Toolrooms and small machine shops turn short batches of bar, rings and discs on centre lathes. They need a hand-operated three-jaw self-centring lathe chuck of nominal size 200 mm. One key must move all the jaws together, so that round or hexagonal work is centred as it is gripped.

The same chuck has to hold bar from outside, rings from inside and discs from outside. The changeover is done on the lathe with hand tools. Grip must stay when the key is taken out. The chuck works among chips and coolant, and it must be oiled and brushed clean without leaving the spindle. The lathe has an interlocked guard.

It mounts on back plates already in use: 200 mm across, with a spigot of 165 mm, 4 mm high, and three M10 screws on a 180 mm circle. The shops' keys are 12 mm square.

| Need | Target or limit |
|---|---|
| Yearly volume | 3,000 |
| Bar gripped from outside | 5 to 75 mm |
| Rings from inside, discs from outside | 70 to 180 mm |
| Bar passing through | 55 mm |
| Jaw travel for each turn of the key | at least 1.5 mm |
| Total grip, standing, at 160 N m on the key | at least 30 kN |
| Hardest pull on the key, without damage | 250 N m |
| Speed | 1,800 rpm |
| Run-out on a ground test bar | at most 0.08 mm |
| Length from back plate to front of jaws | at most 135 mm |
| Swing over the open jaws | at most 300 mm |
| Mass | at most 15 kg |

**Design reasoning**

## What a pull on the key must deliver

Bar of 5 to 75 mm needs 35 mm of radial jaw travel. I take 40.5 mm, which covers 4 to 85 mm.

Speed takes some grip away. A jaw assembly of about 0.7 kg, centred 81 mm out, pulls outward with 0.7 × 0.081 × 188² = 2.0 kN at 1,800 rpm. Three jaws lose 6 kN, so I aim for 37 kN standing, or 12.3 kN a jaw. A 250 N m pull raises that to 12.33 × 250 / 160 = 19.3 kN a jaw, which sizes the load path.

## A long stroke in a short body

A wedge could drive the jaws from an axial slide. At 20° it needs 35 / tan 20° = 96 mm of axial travel. With jaws 44 mm high, the 135 mm limit leaves 91 mm for the whole mechanism. At 20° the wedge would not hold the grip by itself either.

A flat spiral on a rotating ring, the scroll, turns the same stroke into rotation. Bevel teeth on its back mesh with radial pinions that take the key. Ten teeth driving 54 give 5.4 to 1. A spiral pitch of 8 mm would move the jaws only 1.48 mm for each key turn; 10 mm gives 1.85 mm.

The spiral's lead angle is 1.8° at its innermost turn and less further out. Greased steel with friction as low as 0.1 holds up to 5.7°, so the grip locks itself.

On the scroll, 160 N m becomes 864 N m. With friction as high as 0.15 at a radius of 65 mm, 37 kN takes 37,000 × 0.065 × tan 9.9° = 420 N m at the spiral. The rest is left for friction in guides, hub and gears.

## One set of jaws for bar, rings and discs

Two sets of solid jaws would be stiffer and lower. But the curved teeth fit the spiral only one way round, so a solid jaw cannot simply be reversed. Each changeover would mean winding three jaws out and three others in.

I split each jaw. A master stays in the body, and a stepped top jaw unscrews and turns end for end. Its risers stand 15 mm either side of the joint's centre. Over the stroke they cover about 61 to 142 mm and 121 to 202 mm, for rings one way round and discs the other.

A cross tenon carries the grip and two M8 screws stop the top jaw lifting. The tongue groove removes the lower part of the tenon's bearing face, leaving 3 × 12 mm. At 19.3 kN that is about 540 MPa, so both pieces are case-hardened 20MnCr5.

## Spiral, hub and jaw teeth

The scroll has a rib and groove 5 mm wide each, and a rib 4.5 mm high. The jaw teeth are 4.7 mm thick and overlap the rib by 4 mm. At least two teeth of each jaw stay in mesh. Each jaw's teeth stand a third of a pitch from the last jaw's, so the masters are three different pieces.

Friction in the guides raises the tooth force to an estimated 23.7 kN, which two teeth share. Each curved tooth bears on a strip about 4 mm wide, which spreads to some 9 mm at the rib's root: 11,850 × 2.5 × 6 / (9 × 5²) = 790 MPa. A hardened skin has to carry that. The scroll is 20MnCr5, case hardened to 60 HRC.

It turns on a 95.98 mm hub. Tolerances alone could leave nearly 0.04 mm of play, so scroll and hub are paired to 0.01 to 0.025 mm.

## Pinions that enter from the rim

Three pinions give the key three places to reach. Each has a 30 mm head seat in the outer wall and a 15 mm pilot seat in the hub. The teeth are topped at 29.6 mm to pass through the head seat.

The teeth have a 30° pressure angle. At 20° a full-depth ten-tooth pinion would be undercut. The price is more separating force.

At 250 N m and a mean radius of 12.13 mm the tangential tooth force is 20.6 kN. Outward thrust is 20.6 × tan 30° × sin 10.5° = 2.2 kN. A 4.8 mm pin, screwed in from the face, lies in a groove in the head and takes it in double shear at about 60 MPa.

## The body around the works

A 65 mm bore passes 55 mm bar. The body is 200 mm across and 75 mm long, and its cavity opens to the rear. A cover closes it, and the cover's collar stops the scroll falling back.

Each slot has two ribs, 10 mm high and 12 mm apart, that guide a master. Gripping at the middle of the nose gives a tipping moment of 19.3 kN × 49 mm = 950 N m. On a 5 mm bar only 51 mm of rib is engaged, so the peak line load is 6 × 950,000 / 51² = 2,190 N/mm, half on each rib. Acting 2.45 mm from a root 10 mm thick, that gives about 160 MPa. GJS-600-3 iron yields at about 360 MPa and makes a good sliding surface for hardened jaws.

## Shaping 3,000 sets a year

- The body is sand cast, stress relieved, turned, milled and ground. Its slots run out at both ends for the cutter.
- The scroll starts as a forged ring. Its teeth and spiral are milled before hardening; the bore and both thrust faces are ground after.
- The pinions are turned from bar, broached, tooth-cut, case hardened and ground. A neck behind the teeth lets the cutter run out.
- Masters and top jaws are forged, milled, case hardened and ground. One forging serves all three masters.
- The cover is sand cast and turned, with notches open at one end for milling.
- The retaining pins are cold headed and thread rolled, which needs a shape without undercuts.

Bought parts are three M8 × 40 and three M8 × 16 socket screws, three M6 × 16 button-head screws and a press-in ball oiler.

## Closing it from behind

Press the oiler into the face. Slide the masters into the slots with matching dots, all at the same radius. Lower the scroll over the hub into their teeth. Fit the cover and its screws, and turn the chuck over. Push in the pinions and screw in their pins from the face. Then come the top jaws and their screws. Last, tighten the jaws on a ring and grind their noses and risers as a set.

## Verdict on each target

**Met**
- Volume: every process above suits 3,000 a year.
- Bar: 4 to 85 mm, for 5 to 75. Hexagons: three noses 120° apart bear on alternate flats. Rings and discs: about 61 to 202 mm, for 70 to 180.
- Through bar: the bore is 65 mm, for 55.
- Travel: 1.85 mm for each key turn, at least 1.5 being asked.
- Length: 121 mm of 135. Swing: 259 mm of 300, with the noses open to 85 mm. Mass: about 13.5 kg of 15.
- Back plate: a 165 mm recess, 5 mm deep, and three M10 holes on 180 mm. Key: a 12.1 mm socket.
- Grip with the key out: the spiral locks itself.
- Changeover: two screws a jaw. Oiling: through the face.
- Cleaning: spiral and guides can be brushed through the slots with the jaws wound out. Shorter retaining pins from behind would leave the gears to be reached only off the lathe, so the pins are 60 mm long and screw in from the face. With two pinions drawn on a magnet, a brush goes in through their 30 mm seats. The scroll's teeth lie 100 − 79.5 = 20.5 to 100 − 54 = 46 mm in from the rim, and the third pinion turns them past the brush. It is then drawn and brushed in its turn.

**To be tested**
- Grip: estimated at 37 kN, and it depends on friction.
- Speed: about 31 kN should remain at 1,800 rpm on bar.
- Run-out: noses and risers are ground as a set, but at one opening. The spiral flanks are only milled, and case hardening can warp them, so errors between jaws can remain at other openings. If run-out at any exceeds 0.08 mm, the spiral must be ground after hardening. The top jaws also need marks, to go back on their own masters.
- The 250 N m pull: this is the least certain target. Gear flank pressure is estimated at 2,500 MPa on the pitch line and 3,400 MPa at worst, which may mark the teeth even in slow, occasional turns. Flanks of 54 HRC would yield at roughly 3,000 MPa, so the scroll is made of the pinions' steel and case hardened to 60 HRC. In proportion to hardness that yields at about 3,600 MPa, only 6% above the worst estimate, so its teeth must still be checked for marks after a 250 N m pull. Pinion roots and the spiral's rib are each estimated at 790 MPa, the roots of the jaw teeth at 890 MPa, and the retaining pin sees about 1,600 MPa in contact. Bolt steel of class 8.8 starts to yield at about 1.7 × 640 = 1,100 MPa, so the pin needs a harder grade. Rib stress rises to about 190 MPa with a 70 mm ring on the upper riser, and to about 230 MPa with work held only at the nose tips, close to the 240 MPa or so that GJL-300 reaches in a wall this thick. A broken rib could free the work, so the body is cast in dearer GJS-600-3, which yields at about 360 MPa. These sums leave out the sharp corners drawn at the ribs' roots, which need a radius and a fatigue sum before release.

Two more weak spots stay open. The scroll's web thins to about 3 mm at the rim, and its stress is still to be worked out. Nothing seals the slots against fine chips: they need wipers, unless the buyer finds brushing enough.

A third leaves safety to the user: nothing stops the jaws winding out, which cleaning needs, so the user must keep within the rated opening. The buyer has yet to say whether that will do; if not, a stop that comes out for cleaning must be added. A jaw off the spiral could fly out, so a line in both sides of each master comes out of the rim beyond the 85 mm opening, 18 mm of travel before the first jaw leaves the spiral. The chuck must not run while a line shows or a jaw slides by hand. Nor may it run with a retaining pin loose or missing: at 1,800 rpm a pinion pulls outward with 0.19 × 0.074 × 188² = 0.5 kN, and only its pin holds it. The pin's thread therefore needs a lock that hand tools can undo, which isn't in the model yet.

design.py (build123d, millimetres) builds the pieces and their assembly, and ends with product, the parts list, where each made piece names the folder of its shop programs. Its other words: bodies: what moves as one, the first standing still; joins: how the copies of a body hold; joints: a tree, each at 0 in the pose drawn; stops: copies that meet at the end of a range; couples: gears, screws, belts and cables; order: each copy with the way it comes from, and how far; show: about six seconds of the product at work; stands: false if it is held, hung or bolted down; mounted: what a wall, door or bench holds; comes_out: pulls right out; part_of: the larger machine; yearly: how many are made in a year; spec: the ratings, loads, sizes and flows of such a product; tolerances: datums, sizes and fits that matter, by piece.

FILE: design.py
"""Three-jaw self-centring scroll chuck, 200 mm, plain back, reversible two-piece jaws. It lies on its back."""
from math import acos, atan2, cos, degrees, hypot, pi, radians, sin, tan

from build123d import *


PLAY, GUIDE_PLAY, HUB_PLAY = 0.05, 0.03, 0.02  # of pinion seats and each face of the scroll, of the jaw guides, of the hub; taken off the shaft
BREAK = 0.5  # chamfer at fits and handled edges
MARK_DEPTH, MARK_PITCH = 0.8, 4  # one, two or three dots pair each master jaw with its slot; one marks the master pinion

# Scroll and straight bevel gears
SCROLL_D, SPIRAL_D, SCROLL_BACK, SCROLL_FLOOR, SCROLL_TOP = 159, 158, 38, 47.2, 51.7
PITCH, SPIRAL_W, SPIRAL_R, SPIRAL_ARCS, ARCS_A_TURN = 10, 5, 48, range(2, 19), 6
MODULE, PINION_TEETH, SCROLL_TEETH, TOE, HEEL, RUN_OUT = 2.75, 10, 54, 54, 77, 2.5
PRESSURE = radians(30)  # stub teeth, whose flanks a 60 degree cutter forms
# Teeth, mate's teeth; then in modules: addendum, gap on the pitch cone (0.17 backlash), depth of the flank
PINION_GEAR = (PINION_TEETH, SCROLL_TEETH, 0.9, 1.58, 0.68)
SCROLL_GEAR = (SCROLL_TEETH, PINION_TEETH, 0.8, 1.73, 0.9)

# Body
BODY_D, BODY_H, BORE_D, RIM_CHAMFER = 200, 75, 65, 1.5
RECESS_D, RECESS_H, MOUNT_R = 165, 5, 90  # plain chuck 200: recess and 3 x M10 for the back plate
CAVITY_D, CAVITY_Z, HUB_D, HUB_Z = 160, SCROLL_TOP + PLAY, 96, 13
SLOT_W, SLOT_Z, RIB_GAP, RIB_Z, RIB_H = 22.4, 47, 12, 58, 10
JAW_ANGLES, PINION_ANGLES = (150, 270, 30), (90, 210, 330)  # pinion 1 is the master
SLOT_MARK_R, PINION_MARK_Z = 96, 46
# Tapped holes: thread, core drill, depth of thread, depth of drill
MOUNT_TAP, COVER_TAP, PIN_TAP, JAW_TAP = (10, 8.5, 20, 26), (6, 5, 14, 18), (6, 5, 15, 65), (8, 6.8, 11.5, 14)

# Ball oiler in the face, over the master pinion; the spiral's groove leads the oil on to hub, guides and gears
OILER_R, OILER_D, OILER_MOUTH = 70, 16, 3.5
OILER_H, OILER_GRIP, OILER_BALL, OIL_HOLE_D = 12, 0.04, 5, 4

# Pinion; lengths count from the chuck's axis
PINION_Z, HEAD_D, HEAD_END, HEAD_CHAMFER = 26, 30, 101, 1
SQUARE, SQUARE_DEPTH, SQUARE_DRILL, SQUARE_DRILL_DEPTH, SQUARE_SINK = 12.1, 16, 12.3, 18, 18.5  # takes a 12 mm square chuck key
PILOT_D, PILOT_END, PILOT_FLOOR, PILOT_FILLET = 15, 35.5, 34.5, 2
TIP_D, HEAD_START, NECK_D, GROOVE_W = 29.6, 80.5, 21.5, 5.2  # the teeth are topped to pass through the head's seat

# Retaining pin, which lies in the pinion's groove; it screws in from the face, so that the pinion can be drawn on the lathe
PIN_R, PIN_OFFSET, PIN_D, PIN_L, PIN_THREAD_L = 90, 13.5, 4.8, 60, 10
PIN_HEAD_D, PIN_HEAD_H, PIN_SLOT_W, PIN_SLOT_H, PIN_SINK_D, PIN_SINK_H = 9, 3.2, 1.6, 1.6, 10, 3.5
PIN_RELIEF_D, PIN_RELIEF_H = 6.6, 1.5  # takes the thread's run-out, so that the head seats below the face

# Rear cover
COVER_D, COVER_Z, COVER_T, NOTCH_W, NOTCH_Z = 159.6, 5.5, 5, 18, 17
COLLAR_BORE, COLLAR_D, COLLAR_TOP = HUB_D + 0.1, 106, SCROLL_BACK - PLAY
COVER_SCREW_R, COVER_HOLE_D, COVER_SINK_D, COVER_SINK_H = 40.5, 6.6, 11, 3.5

# Jaws; x runs outward from the cross tenon, z up from the joint
GRIP_SHUT, GRIP_MAX, GRIP = 3.6, 85, 71  # between the noses: shut (under the least bar, 4), largest bar, as set
JAW_L, JAW_W, JAW_Z, BEVEL = 87, 22, 77, radians(30)
JAW_R = GRIP / 2 + JAW_L / 2
NOSE_W = GRIP_SHUT / tan(BEVEL)  # the bevels meet when the chuck is shut
MASTER_NOSE, MASTER_TAIL, FOOT_Z = -41.5, 37.5, 52.2 - JAW_Z
LIMIT_X = (BODY_D ** 2 - SLOT_W ** 2) ** 0.5 / 2 - JAW_R - (GRIP_MAX - GRIP) / 2  # outer edge of the limit line, level with the rim at the largest bar
LINE_W, LINE_DEPTH, LINE_H = 1.5, 0.5, 5  # the line ends below the rim's chamfer
TOOTH_H, TOOTH_T, TOOTH_HOLLOW_R, TOOTH_ROUND_R = 4.5, 4.7, 80, 45  # flanks clear the outer and inner turn
RELIEF_W, RELIEF_DEPTH = 1.5, 0.5  # in the corners of the guide grooves
CONTACT_Y = PITCH / (2 * pi)  # where the spiral stands square to the jaw's travel
TONGUE_W, TONGUE_H, TENON_W, TENON_H, JOINT_ROOM, JOINT_PLAY = 12, 3.5, 12.7, 7.5, 0.5, 0.02
JAW_H, STEP_H, EDGE = 44, 11, 1
STEPS = ((JAW_H - STEP_H, -15, 40, 0), (JAW_H - 2 * STEP_H, 15, 65, 30.5))  # height, riser's crown and radius, start of the land
LAND_H, LAND_R, TROUGH_W, TROUGH_H, TROUGH_R, TROUGH_GAP = 0.5, 60, 5, 1.3, 2.3, 0.4  # the trough stands clear of the ground riser
RISER_GROOVES, RISER_GROOVE_W, RISER_GROOVE_DEPTH, RISER_BEVEL = (-LAND_H, 5.5), 2.5, 0.8, 2.5
NOSE_VEES, TAIL_VEES, VEE_DEPTH = range(8, 39, 6), (10, 16), 2
JAW_SCREWS, JAW_HOLE_D, JAW_SINK_D = ((-28, 34), (28, 10)), 9, 15  # place of each M8, and the height of its seat
JAW_SCREW_LENGTHS = (40, 16)  # they end above the master's neck

UP = (Align.CENTER, Align.CENTER, Align.MIN)


def radial(radius, angle):
    return Vector(radius, 0).rotate(Axis.Z, angle)


def cone_angle(gear):
    return atan2(*gear[:2])


def tip_slope(gear):
    """Radius of a bevel gear's tip cone for each millimetre from its apex."""
    return tan(cone_angle(gear) + atan2(gear[2], hypot(*gear[:2]) / 2))


def gap_section(gear):
    """One tooth gap on the back cone: involute flanks and a full round root. The cones' apex is the origin."""
    teeth, mate, addendum, gap, depth = gear
    cone = cone_angle(gear)
    pitch_r = MODULE * teeth / 2 / cos(cone)
    flank = []
    for i in range(7):
        radius = pitch_r + MODULE * (-depth + (depth + addendum + 0.1) * (i / 6) ** 2)
        lean = acos(pitch_r * cos(PRESSURE) / radius)
        half = MODULE * gap / 2 / pitch_r + tan(lean) - lean - tan(PRESSURE) + PRESSURE
        flank.append(radial(radius, degrees(half)) - Vector(pitch_r, 0))
    with BuildSketch() as section:
        with BuildLine():
            side = Spline(flank)
            other = mirror(side, Plane.XZ).edge()
            TangentArc(side @ 0, other @ 0, tangent=-(side % 0))
            Polyline(side @ 1, (MODULE * (addendum + 1), 0), other @ 1)
        make_face()
    back = Plane((MODULE * teeth / 2, 0, MODULE * mate / 2), (cos(cone), 0, -sin(cone)), (sin(cone), 0, cos(cone)))
    return back * section.face()


def tooth_gap(gear, heel):
    """The gap from before the toe to beyond the heel."""
    section, ends = gap_section(gear), (TOE - RUN_OUT, heel + 2)
    with BuildPart() as gap:
        loft([scale(section, 2 * end / MODULE / SCROLL_TEETH, about=(0, 0, 0), mode=Mode.PRIVATE) for end in ends], ruled=True)
    return gap.part


def spiral_arc(k, offset=0):
    """Centre, radius and start angle of arc k of the six-centre spiral, which grows anticlockwise."""
    step, sweep = PITCH / ARCS_A_TURN, 360 / ARCS_A_TURN
    return radial(step, sweep * (k + 2)), SPIRAL_R + step * (k + 0.5) + offset, sweep * k


def jaw_teeth(number):
    """Where the teeth of master jaw 1, 2 or 3 stand: each jaw is a third of the pitch behind the one before."""
    first = SPIRAL_R - PITCH / 2 - JAW_R + (number - 1) * PITCH / 3
    return [x for n in range(8) if (x := first + n * PITCH) < MASTER_TAIL - TOOTH_T / 2]


def jaw_end(x, offset=0):
    """Four corners of a jaw's bevelled end, anticlockwise; offset: so far outside it."""
    side = 1 if x > 0 else -1
    tip, half_tip, half = x + side * offset, NOSE_W / 2 + offset * tan(BEVEL / 2), JAW_W / 2 + offset
    back = tip - side * (half - half_tip) * tan(BEVEL)
    return [(back, -half), (tip, -half_tip), (tip, half_tip), (back, half)][::side]


def drilled(d, depth):
    """A blind hole along +z, with the drill's point."""
    with BuildPart() as hole:
        with BuildSketch(Plane.XZ):
            Polygon((0, 0), (d / 2, 0), (d / 2, depth), (0, depth + d / 2 * tan(radians(20))), align=None)
        revolve(axis=Axis.Z)
    return hole.part


def tapped(thread, core, thread_depth, depth):
    return drilled(core, depth) + Cylinder(thread / 2, thread_depth, align=UP, mode=Mode.PRIVATE)


def dots(count):
    """A row of spot marks along -x, sunk into z = 0."""
    with BuildPart() as marks, Locations([(-n * MARK_PITCH, 0, -MARK_DEPTH) for n in range(count)]):
        Cone(0, 2 * MARK_DEPTH, 2 * MARK_DEPTH, align=UP)
    return marks.part


def make_body():
    mount_hole, cover_hole, pin_hole = tapped(*MOUNT_TAP), tapped(*COVER_TAP), tapped(*PIN_TAP)
    hub, marks = (HUB_D - HUB_PLAY) / 2, [dots(n) for n in (1, 2, 3)]
    with BuildPart() as body:
        with BuildSketch(Plane.XZ) as section:
            Polygon((BORE_D / 2, HUB_Z), (hub, HUB_Z), (hub, CAVITY_Z), (CAVITY_D / 2, CAVITY_Z),
                    (CAVITY_D / 2, RECESS_H), (RECESS_D / 2, RECESS_H), (RECESS_D / 2, 0), (BODY_D / 2, 0),
                    (BODY_D / 2, BODY_H), (BORE_D / 2, BODY_H), align=None)
            chamfer(section.vertices().group_by(Axis.Y)[-1], RIM_CHAMFER)
            chamfer([v for v in section.vertices() if round(v.Y) in (0, HUB_Z)], BREAK)
        revolve(axis=Axis.Z)
        for angle, mark in zip(JAW_ANGLES, marks):  # slots with a guide rib on each wall
            with BuildSketch(Plane.YZ.rotated((0, 0, angle))) as slot:
                with Locations((0, (SLOT_Z + BODY_H) / 2)):
                    Rectangle(SLOT_W, BODY_H - SLOT_Z)
                with Locations((0, RIB_Z + RIB_H / 2)), GridLocations(RIB_GAP + JAW_W, 0, 2, 1):
                    Rectangle(JAW_W, RIB_H - GUIDE_PLAY, mode=Mode.SUBTRACT)
                chamfer([v for v in slot.vertices() if abs(v.X) < RIB_GAP / 2 + 1], BREAK)
            extrude(amount=BODY_D / 2, mode=Mode.SUBTRACT)
            with Locations((0, 0, SLOT_Z)), PolarLocations(SLOT_MARK_R, 1, angle):
                add(mark, mode=Mode.SUBTRACT)
        with PolarLocations(MOUNT_R, 3, JAW_ANGLES[0]):
            add(mount_hole, mode=Mode.SUBTRACT)
        with Locations((0, 0, HUB_Z)), PolarLocations(COVER_SCREW_R, 3, JAW_ANGLES[0]):
            add(cover_hole, mode=Mode.SUBTRACT)
        with PolarLocations(0, 3, PINION_ANGLES[0]):  # pinion seats and their retaining pins
            with Locations(Location((BODY_D / 2, 0, PINION_Z), (0, -90, 0))):
                Cylinder(HEAD_D / 2, BODY_D / 2 - HEEL, align=UP, mode=Mode.SUBTRACT)
                Cylinder(PILOT_D / 2, BODY_D / 2 - PILOT_FLOOR, align=UP, mode=Mode.SUBTRACT)
            with Locations(Location((PIN_R, PIN_OFFSET, BODY_H), (180, 0, 0))):
                add(pin_hole, mode=Mode.SUBTRACT)
                Cylinder(PIN_SINK_D / 2, PIN_SINK_H, align=UP, mode=Mode.SUBTRACT)
                Cylinder(PIN_RELIEF_D / 2, PIN_SINK_H + PIN_RELIEF_H, align=UP, mode=Mode.SUBTRACT)
        with PolarLocations(0, 1, PINION_ANGLES[0]):  # the master pinion's mark, and the oiler's seat
            with Locations(Location((BODY_D / 2, 0, PINION_MARK_Z), (0, 90, 0))):
                add(marks[0], mode=Mode.SUBTRACT)
            with Locations((OILER_R, 0, BODY_H)):
                CounterBoreHole(OIL_HOLE_D / 2, OILER_D / 2, OILER_H, depth=BODY_H - CAVITY_Z)
    return body.part


def make_scroll():
    """The origin is the apex of the bevel gears."""
    gap, slope = tooth_gap(SCROLL_GEAR, SCROLL_D / 2), tip_slope(SCROLL_GEAR)
    back, floor = SCROLL_BACK - PINION_Z, SCROLL_FLOOR - PINION_Z
    with BuildPart() as scroll:
        with BuildSketch(Plane.XZ) as section:
            Polygon((HUB_D / 2, back), (TOE, back), (TOE, TOE / slope), (SCROLL_D / 2, SCROLL_D / 2 / slope),
                    (SCROLL_D / 2, floor), (HUB_D / 2, floor), align=None)
            chamfer(section.vertices().group_by(Axis.X)[0], BREAK)
        revolve(axis=Axis.Z)
        with PolarLocations(0, SCROLL_TEETH):
            add(gap, mode=Mode.SUBTRACT)
        with BuildSketch(Plane.XY.offset(floor)):  # the spiral rib; it thins toward the rim, where its end leads into the jaws
            with BuildLine():
                outer, inner = ([CenterArc(*spiral_arc(k, side * SPIRAL_W / 2), 360 / ARCS_A_TURN) for k in SPIRAL_ARCS] for side in (1, -1))
                TangentArc(outer[-1] @ 1, inner[-1] @ 1, tangent=outer[-1] % 1)
                TangentArc(outer[0] @ 0, inner[0] @ 0, tangent=-(outer[0] % 0))
            make_face()
            Circle(SPIRAL_D / 2, mode=Mode.INTERSECT)
        extrude(amount=SCROLL_TOP - SCROLL_FLOOR, dir=(0, 0, 1))
    return scroll.part


def make_pinion():
    """The origin is the apex of the bevel gears; z points out of the chuck."""
    gap, slope = tooth_gap(PINION_GEAR, HEEL), tip_slope(PINION_GEAR)
    pilot, head = (PILOT_D - PLAY) / 2, (HEAD_D - PLAY) / 2
    key_drill = drilled(SQUARE_DRILL, SQUARE_DRILL_DEPTH)
    with BuildPart() as pinion:
        with BuildSketch(Plane.XZ) as section:
            Polygon((0, PILOT_END), (pilot, PILOT_END), (pilot, TOE), (TOE * slope, TOE), (TIP_D / 2, TIP_D / 2 / slope), (TIP_D / 2, HEEL),
                    (NECK_D / 2, HEEL), (NECK_D / 2, HEAD_START), (head, HEAD_START), (head, HEAD_END), (0, HEAD_END), align=None)
            fillet(section.vertices().sort_by_distance((pilot, TOE))[0], PILOT_FILLET)
            for corner, size in (((pilot, PILOT_END), BREAK), ((head, HEAD_START), BREAK), ((head, HEAD_END), HEAD_CHAMFER)):
                chamfer(section.vertices().sort_by_distance(corner)[0], size)
            with Locations((HEAD_D / 2, PIN_R)):
                Rectangle(HEAD_D - NECK_D, GROOVE_W, mode=Mode.SUBTRACT)
        revolve(axis=Axis.Z)
        with PolarLocations(0, PINION_TEETH):
            add(gap, mode=Mode.SUBTRACT)
        with Locations(Location((0, 0, HEAD_END), (180, 0, 0))):  # key socket
            add(key_drill, mode=Mode.SUBTRACT)
            Cone(SQUARE_SINK / 2, 0, SQUARE_SINK / 2, align=UP, mode=Mode.SUBTRACT)
            Box(SQUARE, SQUARE, SQUARE_DEPTH, align=UP, mode=Mode.SUBTRACT)
    return pinion.part


def make_retaining_pin():
    """The origin lies under the head; the shank points to -z."""
    with BuildPart() as pin:
        with BuildSketch(Plane.XZ):
            Polygon((0, -PIN_L), (PIN_D / 2, -PIN_L), (PIN_D / 2, -PIN_THREAD_L - 1), (PIN_TAP[0] / 2, -PIN_THREAD_L), (PIN_TAP[0] / 2, 0),
                    (PIN_HEAD_D / 2, 0), (PIN_HEAD_D / 2, PIN_HEAD_H), (0, PIN_HEAD_H), align=None)
        revolve(axis=Axis.Z)
        with Locations((0, 0, PIN_HEAD_H)):
            Box(PIN_HEAD_D, PIN_SLOT_W, 2 * PIN_SLOT_H, mode=Mode.SUBTRACT)
    return pin.part


def make_cover():
    """Its collar is centred on the hub and backs the scroll."""
    with BuildPart() as cover:
        with BuildSketch(Plane.XZ) as section:
            Polygon((BORE_D / 2, COVER_Z), (COVER_D / 2, COVER_Z), (COVER_D / 2, COVER_Z + COVER_T), (COLLAR_D / 2, COVER_Z + COVER_T),
                    (COLLAR_D / 2, COLLAR_TOP), (COLLAR_BORE / 2, COLLAR_TOP), (COLLAR_BORE / 2, HUB_Z), (BORE_D / 2, HUB_Z), align=None)
            chamfer(section.vertices().group_by(Axis.Y)[-1].sort_by(Axis.X)[0], BREAK)
        revolve(axis=Axis.Z)
        with Locations((0, 0, NOTCH_Z)), PolarLocations(COLLAR_BORE / 2, 3, PINION_ANGLES[0]):  # notches for the pinions' pilots
            Box(NOTCH_W, NOTCH_W, COLLAR_TOP, align=UP, mode=Mode.SUBTRACT)
        with Locations((0, 0, COVER_Z)), PolarLocations(COVER_SCREW_R, 3, JAW_ANGLES[0]), Locations(Rot(180, 0, 0)):
            CounterBoreHole(COVER_HOLE_D / 2, COVER_SINK_D / 2, COVER_SINK_H)
    return cover.part


def make_master_jaw(number):
    screw_hole, mark = tapped(*JAW_TAP), dots(number)
    outline = [(MASTER_TAIL, -JAW_W / 2), (MASTER_TAIL, JAW_W / 2), *jaw_end(MASTER_NOSE)]
    with BuildPart() as jaw:
        with BuildSketch(Plane.YZ):  # guide grooves and tongue
            with Locations((0, FOOT_Z / 2)):
                Rectangle(JAW_W, -FOOT_Z)
            with Locations((0, RIB_Z + RIB_H / 2 - JAW_Z)), GridLocations(RIB_GAP - GUIDE_PLAY + JAW_W, 0, 2, 1):
                Rectangle(JAW_W, RIB_H, mode=Mode.SUBTRACT)
                with GridLocations(0, RIB_H - RELIEF_W, 1, 2):
                    Rectangle(JAW_W + 2 * RELIEF_DEPTH, RELIEF_W, mode=Mode.SUBTRACT)
            Rectangle(TONGUE_W - JOINT_PLAY, 2 * TONGUE_H)
        extrude(amount=JAW_L / 2, both=True)
        Box(TENON_W - JOINT_PLAY, TONGUE_W - JOINT_PLAY, TENON_H, align=UP)
        chamfer(jaw.edges().group_by(Axis.Z)[-1], BREAK)
        for x in jaw_teeth(number):  # crescent teeth
            with BuildSketch(Plane.XY.offset(FOOT_Z)):
                with Locations((x + TOOTH_T / 2 - TOOTH_ROUND_R, CONTACT_Y)):
                    Circle(TOOTH_ROUND_R)
                with Locations((x - TOOTH_T / 2 - TOOTH_HOLLOW_R, CONTACT_Y)):
                    Circle(TOOTH_HOLLOW_R, mode=Mode.SUBTRACT)
            extrude(amount=-TOOTH_H)
        with BuildSketch():
            Polygon(*outline, align=None)
        extrude(amount=JAW_H, both=True, mode=Mode.INTERSECT)
        with Locations((LIMIT_X, 0, RIB_Z + RIB_H - JAW_Z)), GridLocations(0, JAW_W, 1, 2):  # limit line in each side
            Box(LINE_W, 2 * LINE_DEPTH, 2 * LINE_H, align=(Align.MAX, Align.CENTER, Align.CENTER), mode=Mode.SUBTRACT)
        with Locations([Location((x, 0, TONGUE_H), (180, 0, 0)) for x, _ in JAW_SCREWS]):
            add(screw_hole, mode=Mode.SUBTRACT)
        with Locations(Location((jaw_teeth(number)[-1], -MARK_PITCH, FOOT_Z - TOOTH_H), (180, 0, 90))):  # on the last tooth
            add(mark, mode=Mode.SUBTRACT)
    return jaw.part


def make_top_jaw():
    with BuildPart() as jaw:
        for height, riser in ((JAW_H - 2 * STEP_H, None), (JAW_H - STEP_H, STEPS[1]), (JAW_H, STEPS[0])):  # three levels
            with BuildSketch():
                Polygon(*jaw_end(JAW_L / 2), *jaw_end(-JAW_L / 2), align=None)
                if riser:
                    with Locations((riser[1] - riser[2], 0)):
                        Circle(riser[2], mode=Mode.INTERSECT)
            extrude(amount=height)
            chamfer(jaw.edges().group_by(Axis.Z)[-1], EDGE)
        for z, crown, radius, land in STEPS:
            with BuildSketch(Plane.XY.offset(z)):  # relief, which leaves a ground land
                with Locations((land, 0)):
                    Rectangle(2 * (land - crown), JAW_W)
                with Locations((crown - radius, 0)):
                    Circle(radius, mode=Mode.SUBTRACT)
                with Locations((land + LAND_R, 0)):
                    Circle(LAND_R, mode=Mode.SUBTRACT)
            extrude(amount=-LAND_H, mode=Mode.SUBTRACT)
            with BuildSketch(Plane.XY.offset(z - LAND_H)), Locations((crown, 0)), GridLocations(0, JAW_W, 1, 2):  # bevels at the riser's ends
                RegularPolygon(RISER_BEVEL, 4)
            extrude(amount=JAW_H, mode=Mode.SUBTRACT)
            with BuildSketch(Plane.XZ):  # trough at the riser's foot, and grooves in the riser
                with Locations((crown + TROUGH_GAP + TROUGH_W / 2, z - TROUGH_H)):
                    RectangleRounded(TROUGH_W, STEP_H / 2, TROUGH_R, align=UP[1:])
                with Locations([(crown, z + up + RISER_GROOVE_W / 2) for up in RISER_GROOVES]):
                    Rectangle(2 * RISER_GROOVE_DEPTH, RISER_GROOVE_W)
            revolve(axis=Axis((crown - radius, 0, 0), (0, 0, 1)), mode=Mode.SUBTRACT)
        with BuildSketch(Plane.XZ):  # serrations and cross slot
            with Locations([(-JAW_L / 2, z) for z in NOSE_VEES] + [(JAW_L / 2, z) for z in TAIL_VEES]):
                RegularPolygon(VEE_DEPTH, 4)
            Rectangle(TENON_W, 2 * (TENON_H + JOINT_ROOM))
        extrude(amount=JAW_W, both=True, mode=Mode.SUBTRACT)
        with BuildSketch(Plane.YZ):  # groove for the tongue, with a lead-in
            Rectangle(TONGUE_W, 2 * (TONGUE_H + JOINT_ROOM))
            with GridLocations(TONGUE_W, 0, 2, 1):
                RegularPolygon(BREAK, 4)
        extrude(amount=JAW_L / 2, both=True, mode=Mode.SUBTRACT)
        for x, seat in JAW_SCREWS:
            with Locations((x, 0, JAW_H)):
                CounterBoreHole(JAW_HOLE_D / 2, JAW_SINK_D / 2, JAW_H - seat)
    return jaw.part


def make_screw(d, length, head_d, key):
    """ISO 4762 socket cap screw."""
    with BuildPart() as screw:
        Cylinder(head_d / 2, d, align=UP)
        chamfer(screw.edges().group_by(Axis.Z)[-1], d / 10)
        Cylinder(d / 2, length, align=(Align.CENTER, Align.CENTER, Align.MAX))
        with BuildSketch(Plane.XY.offset(d)):
            RegularPolygon(key / 2, 6, major_radius=False)
        extrude(amount=-d * 0.55, mode=Mode.SUBTRACT)
    return screw.part


def make_cover_screw():
    """ISO 7380 M6 x 16 button head screw."""
    with BuildPart() as screw:
        with BuildSketch(Plane.XZ):
            with BuildLine():
                side = Polyline((2.3, 3.3), (0, 3.3), (0, -16), (3, -16), (3, 0), (5.25, 0), (5.25, 0.5))
                RadiusArc(side @ 0, side @ 1, 6)
            make_face()
        revolve(axis=Axis.Z)
        with BuildSketch(Plane.XY.offset(3.3)):
            RegularPolygon(2, 6, major_radius=False)
        extrude(amount=-2.1, mode=Mode.SUBTRACT)
    return screw.part


def make_oiler():
    """Press-in oiler: a ball shuts its mouth, on a spring that is not drawn. The origin lies on its face."""
    with BuildPart() as oiler:
        Cylinder((OILER_D + OILER_GRIP) / 2, OILER_H, align=(Align.CENTER, Align.CENTER, Align.MAX))
        chamfer(oiler.edges().filter_by(GeomType.CIRCLE), BREAK)
        with Locations(Location((0, 0, -OILER_H), (180, 0, 0))):
            CounterBoreHole(OILER_MOUTH / 2, OILER_BALL / 2 + BREAK, OILER_H - 1)
        with Locations((0, 0, -OILER_BALL / 2)):
            Sphere(OILER_BALL / 2)
    return oiler.part


if __name__ == "__main__":
    (nose_x, nose_z), (tail_x, tail_z) = JAW_SCREWS
    top_jaw, pinion, pin, cover_screw = make_top_jaw(), make_pinion(), make_retaining_pin(), make_cover_screw()
    nose_screw, tail_screw = (make_screw(8, length, 13, 6) for length in JAW_SCREW_LENGTHS)
    jaws = [Rot(0, 0, a) * Pos(JAW_R, 0, JAW_Z) for a in JAW_ANGLES]
    seats = [Rot(0, 0, a) * Pos(0, 0, PINION_Z) * Rot(0, 90, 0) for a in PINION_ANGLES]
    assembly = Compound(children=[
        make_body(),  # Body
        Rot(0, 0, PINION_ANGLES[0]) * Pos(OILER_R, 0, BODY_H) * make_oiler(),  # Oiler
        Location((0, 0, PINION_Z), (0, 0, JAW_ANGLES[0])) * make_scroll(),  # Scroll
        *[seat * Rot(0, 0, (n + 0.5) * 360 / PINION_TEETH) * pinion for n, seat in enumerate(seats)],  # Pinion
        *[Rot(0, 0, a) * Pos(PIN_R, PIN_OFFSET, BODY_H - PIN_SINK_H) * pin for a in PINION_ANGLES],  # Retaining pin
        make_cover(),  # Cover
        *[Rot(0, 0, a) * Location((COVER_SCREW_R, 0, COVER_Z + COVER_SINK_H), (180, 0, 0)) * cover_screw for a in JAW_ANGLES],  # Cover screw
        jaws[0] * make_master_jaw(1),  # Master jaw 1
        jaws[1] * make_master_jaw(2),  # Master jaw 2
        jaws[2] * make_master_jaw(3),  # Master jaw 3
        *[jaw * top_jaw for jaw in jaws],  # Top jaw
        *[jaw * Pos(nose_x, 0, nose_z) * nose_screw for jaw in jaws],  # Long jaw screw
        *[jaw * Pos(tail_x, 0, tail_z) * tail_screw for jaw in jaws],  # Short jaw screw
    ])

RATIO = PINION_TEETH / SCROLL_TEETH
KEY_TURN = 360 / PITCH / RATIO  # degrees of the key for each millimetre of the jaws
SPIRAL_END = SPIRAL_R + SPIRAL_ARCS.stop * PITCH / ARCS_A_TURN
# From shut, past the largest bar, to the last tooth of jaw 3; no stop is there: turning on pushes the jaws out, 3, 2, 1
TRAVEL = [(GRIP_SHUT - GRIP) / 2, SPIRAL_END - PITCH / 2 - JAW_R - jaw_teeth(3)[0]]
KEY_RANGE = [t * KEY_TURN for t in TRAVEL]
KEY_TORQUE, KEY_TORQUE_MAX, JAW_FORCE = 160, 250, 37000 / 3  # N m in use and at most; N on each jaw in use
THREE, SIDES = (1, 2, 3), (-1, 1)
RIB_MIDDLE, FLANGE_Y = RIB_Z + RIB_H / 2, (RIB_GAP + JAW_W) / 4


def fit(at, angle=0, **limits):
    """The limits of the face at a point, which is turned about z."""
    return {"at": list(Vector(at).rotate(Axis.Z, angle)), **limits}


FITS = {  # points on the datums; limits on the sizes as drawn
    "Body": ([[0, -BODY_D / 2 + 2, 0], [RECESS_D / 2, 0, RECESS_H / 2]], [
        fit((RECESS_D / 2, 0, RECESS_H / 2), size="H7"),
        fit(((HUB_D - HUB_PLAY) / 2, 0, SCROLL_BACK), size="js6", position=0.035),
        *[fit(at, place=0.02) for at in ((COVER_SCREW_R, 0, HUB_Z), (OILER_R, 0, CAVITY_Z))],
        fit((OILER_R + OILER_D / 2, 0, BODY_H - OILER_H / 2), PINION_ANGLES[0], size="H7"),
        *[fit((r, 0, PINION_Z + d / 2), a, size="H7", position=0.04) for r, d in ((PIN_R, HEAD_D), (COVER_SCREW_R, PILOT_D)) for a in PINION_ANGLES],
        *[fit(at, a, place=0.007) for a in JAW_ANGLES for s in SIDES
          for at in ((JAW_R, s * RIB_GAP / 2, RIB_MIDDLE), (JAW_R, FLANGE_Y, RIB_MIDDLE + s * (RIB_H - GUIDE_PLAY) / 2))]]),
    "Scroll": ([[spiral_arc(ARCS_A_TURN)[1], 0, SCROLL_TOP - PINION_Z], [HUB_D / 2, 0, SCROLL_BACK + 4 - PINION_Z]], [
        fit((HUB_D / 2, 0, SCROLL_BACK + 4 - PINION_Z), size="JS5"),
        fit((HUB_D / 2 + 2, 0, SCROLL_BACK - PINION_Z), place=0.01)]),
    "Cover": ([[COVER_SCREW_R, 0, HUB_Z], [COLLAR_BORE / 2, 0, NOTCH_Z]], [
        fit((COLLAR_BORE / 2, 0, NOTCH_Z), size="H8"),
        fit((COLLAR_D / 2 - 2, 0, COLLAR_TOP), place=0.02)]),
    "Pinion": ([[(HEAD_D - PLAY) / 2, 0, HEAD_END - 4], [HEAD_D / 2 - 2, 0, PIN_R - GROOVE_W / 2]], [
        fit(((HEAD_D - PLAY) / 2, 0, HEAD_END - 4), size="h6"),
        fit(((PILOT_D - PLAY) / 2, 0, PILOT_END + 4), size="h6", position=0.01),
        *[fit((SQUARE / 2, SQUARE / 4, PIN_R), a, place=0.025) for a in range(0, 360, 90)]]),
    **{f"Master jaw {n}": ([[0, FLANGE_Y, RIB_Z - JAW_Z], [0, (RIB_GAP - GUIDE_PLAY) / 2, RIB_MIDDLE - JAW_Z]], [
        fit(at, a, place=0.005) for a in (0, 180) for at in (
            (0, FLANGE_Y, RIB_Z + RIB_H - JAW_Z), (0, (RIB_GAP - GUIDE_PLAY) / 2, RIB_MIDDLE - JAW_Z),
            (0, (TONGUE_W - JOINT_PLAY) / 2, TONGUE_H / 2), ((TENON_W - JOINT_PLAY) / 2, 0, TENON_H - 2))]) for n in THREE},
    "Top jaw": ([[TENON_W, FLANGE_Y, 0], [TENON_W / 2, 0, TENON_H - 2], [TENON_W, TONGUE_W / 2, TONGUE_H / 2]], [
        *[fit(at, a, place=0.005) for a in (0, 180) for at in ((TENON_W, TONGUE_W / 2, TONGUE_H / 2), (TENON_W / 2, 0, TENON_H - 2), (JAW_L / 2, 0, TENON_H - 2))],
        *[fit((crown, 0, z + STEP_H - 2), size="js5", position=0.01) for z, crown, *_ in STEPS]]),
}
product = {
    "name": "Three-jaw self-centring lathe chuck, 200 mm",
    "yearly": 3000,
    "part_of": "lathe",
    "pieces": {
        "Body": {"folder": "body", "material": "cast iron GJS-600-3", "finish": "steel"},
        "Scroll": {"folder": "scroll", "material": "case-hardening steel 20MnCr5", "finish": "steel"},
        "Pinion": {"folder": "pinion", "material": "case-hardening steel 20MnCr5", "finish": "blackened steel"},
        "Retaining pin": {"folder": "retaining_pin", "material": "bolt steel 23MnB4", "finish": "blackened steel",
                          "threads": [{"male": True, "d": PIN_TAP[0], "pitch": 1, "from": [0, 0, 0], "to": [0, 0, -PIN_THREAD_L]}]},
        "Cover": {"folder": "cover", "material": "cast iron", "finish": "blackened steel"},
        **{f"Master jaw {n}": {"folder": f"master_jaw_{n}", "material": "case-hardening steel 20MnCr5", "finish": "steel"} for n in THREE},
        "Top jaw": {"folder": "top_jaw", "material": "case-hardening steel 20MnCr5", "finish": "steel"},
        "Long jaw screw": {"bought": "ISO4762 M8x40", "finish": "blackened steel"},
        "Short jaw screw": {"bought": "ISO4762 M8x16", "finish": "blackened steel"},
        "Cover screw": {"bought": "ISO7380 M6x16", "finish": "blackened steel"},
        "Oiler": {"bought": "press-in ball oiler 16 x 12", "material": "steel", "finish": "zinc steel", "grams": 16},
    },
    "bodies": {
        "body": ["Body-1"], "scroll": ["Scroll-1"], **{f"pinion {n}": [f"Pinion-{n}"] for n in THREE},
        **{f"jaw {n}": [f"Master jaw {n}-1", f"Top jaw-{n}", f"Long jaw screw-{n}", f"Short jaw screw-{n}"] for n in THREE},
    },
    "joins": [["Oiler-1", "Body-1", "press"]],
    "joints": [
        *[{"name": f"pinion {n}", "type": "hinge", "on": "body", "moves": f"pinion {n}", "at": list(radial(PIN_R, a) + (0, 0, PINION_Z)),
           "axis": list(radial(1, a)), **({"range": KEY_RANGE} if n == 1 else {})} for n, a in zip(THREE, PINION_ANGLES)],
        {"name": "scroll", "type": "hinge", "on": "body", "moves": "scroll", "at": [0, 0, SCROLL_FLOOR], "axis": [0, 0, 1]},
        *[{"name": f"jaw {n}", "type": "slide", "on": "body", "moves": f"jaw {n}", "at": list(radial(JAW_R, a) + (0, 0, RIB_MIDDLE)),
           "axis": list(radial(1, a)), "range": TRAVEL, "comes_out": True} for n, a in zip(THREE, JAW_ANGLES)],
    ],
    "couples": [
        {"follows": "scroll", "drive": "pinion 1", "ratio": -RATIO, "between": ["Scroll-1", "Pinion-1"]},
        *[{"follows": f"pinion {n}", "drive": "scroll", "ratio": -1 / RATIO, "between": [f"Pinion-{n}", "Scroll-1"]} for n in (2, 3)],
        *[{"follows": f"jaw {n}", "drive": "scroll", "ratio": -PITCH / 360, "between": [f"Master jaw {n}-1", "Scroll-1"]} for n in THREE],
    ],
    "stops": [{"joint": "pinion 1", "at": KEY_RANGE[0], "between": ["Top jaw-1", "Top jaw-2"]}],
    "order": [
        {"put": ["Body-1"]},
        {"put": ["Oiler-1"], "from": [0, 0, 1], "travel": 20},
        *[{"put": [f"Master jaw {n}-1"], "from": list(radial(1, a)), "travel": 70} for n, a in zip(THREE, JAW_ANGLES)],
        {"put": ["Scroll-1"], "from": [0, 0, -1], "travel": 60},  # chosen to turn on its hub with 0.01 to 0.025 of play
        {"put": ["Cover-1"], "from": [0, 0, -1], "travel": 45},
        {"put": [f"Cover screw-{n}" for n in THREE], "from": [0, 0, -1], "travel": 35},
        *[{"put": [f"Pinion-{n}"], "from": list(radial(1, a)), "travel": 70} for n, a in zip(THREE, PINION_ANGLES)],
        {"put": [f"Retaining pin-{n}" for n in THREE], "from": [0, 0, 1], "travel": 70},
        {"put": [f"Top jaw-{n}" for n in THREE], "from": [0, 0, 1], "travel": 20},  # or end for end, for work of 65 to 200
        {"put": [f"{kind} jaw screw-{n}" for kind in ("Long", "Short") for n in THREE], "from": [0, 0, 1], "travel": 60},
    ],
    "stands": False, "mounted": ["Body-1"],
    "spec": {
        "size": [None, None, 122], "grams": 13200, "rpm": 2000, "mates": [["Body-1", "plain chuck 200"]],
        "work": [{"drive": "pinion 1", "by": "arm", "rated": KEY_TORQUE * 1000, "out": "jaw 1", "travel": 40.5, "newtons": JAW_FORCE}],  # bar of 4 to 85
        "loads": [{"joint": "pinion 1", "newton_metres": KEY_TORQUE_MAX},
                  *[{"on": f"Top jaw-{n}", "newtons": JAW_FORCE * KEY_TORQUE_MAX / KEY_TORQUE, "way": list(radial(1, a)),
                     "at": list(radial(GRIP / 2, a) + (0, 0, JAW_Z + JAW_H / 2))} for n, a in zip(THREE, JAW_ANGLES)]],
    },
    "tolerances": {name: {"general": "ISO 2768-mK", "datums": datums, "features": features} for name, (datums, features) in FITS.items()},
    "show": [{"move": {"pinion 1": KEY_RANGE[0]}, "seconds": 3}, {"move": {"pinion 1": (GRIP_MAX - GRIP) / 2 * KEY_TURN}, "seconds": 3},
             {"move": {"pinion 1": 0}, "seconds": 1}],
}
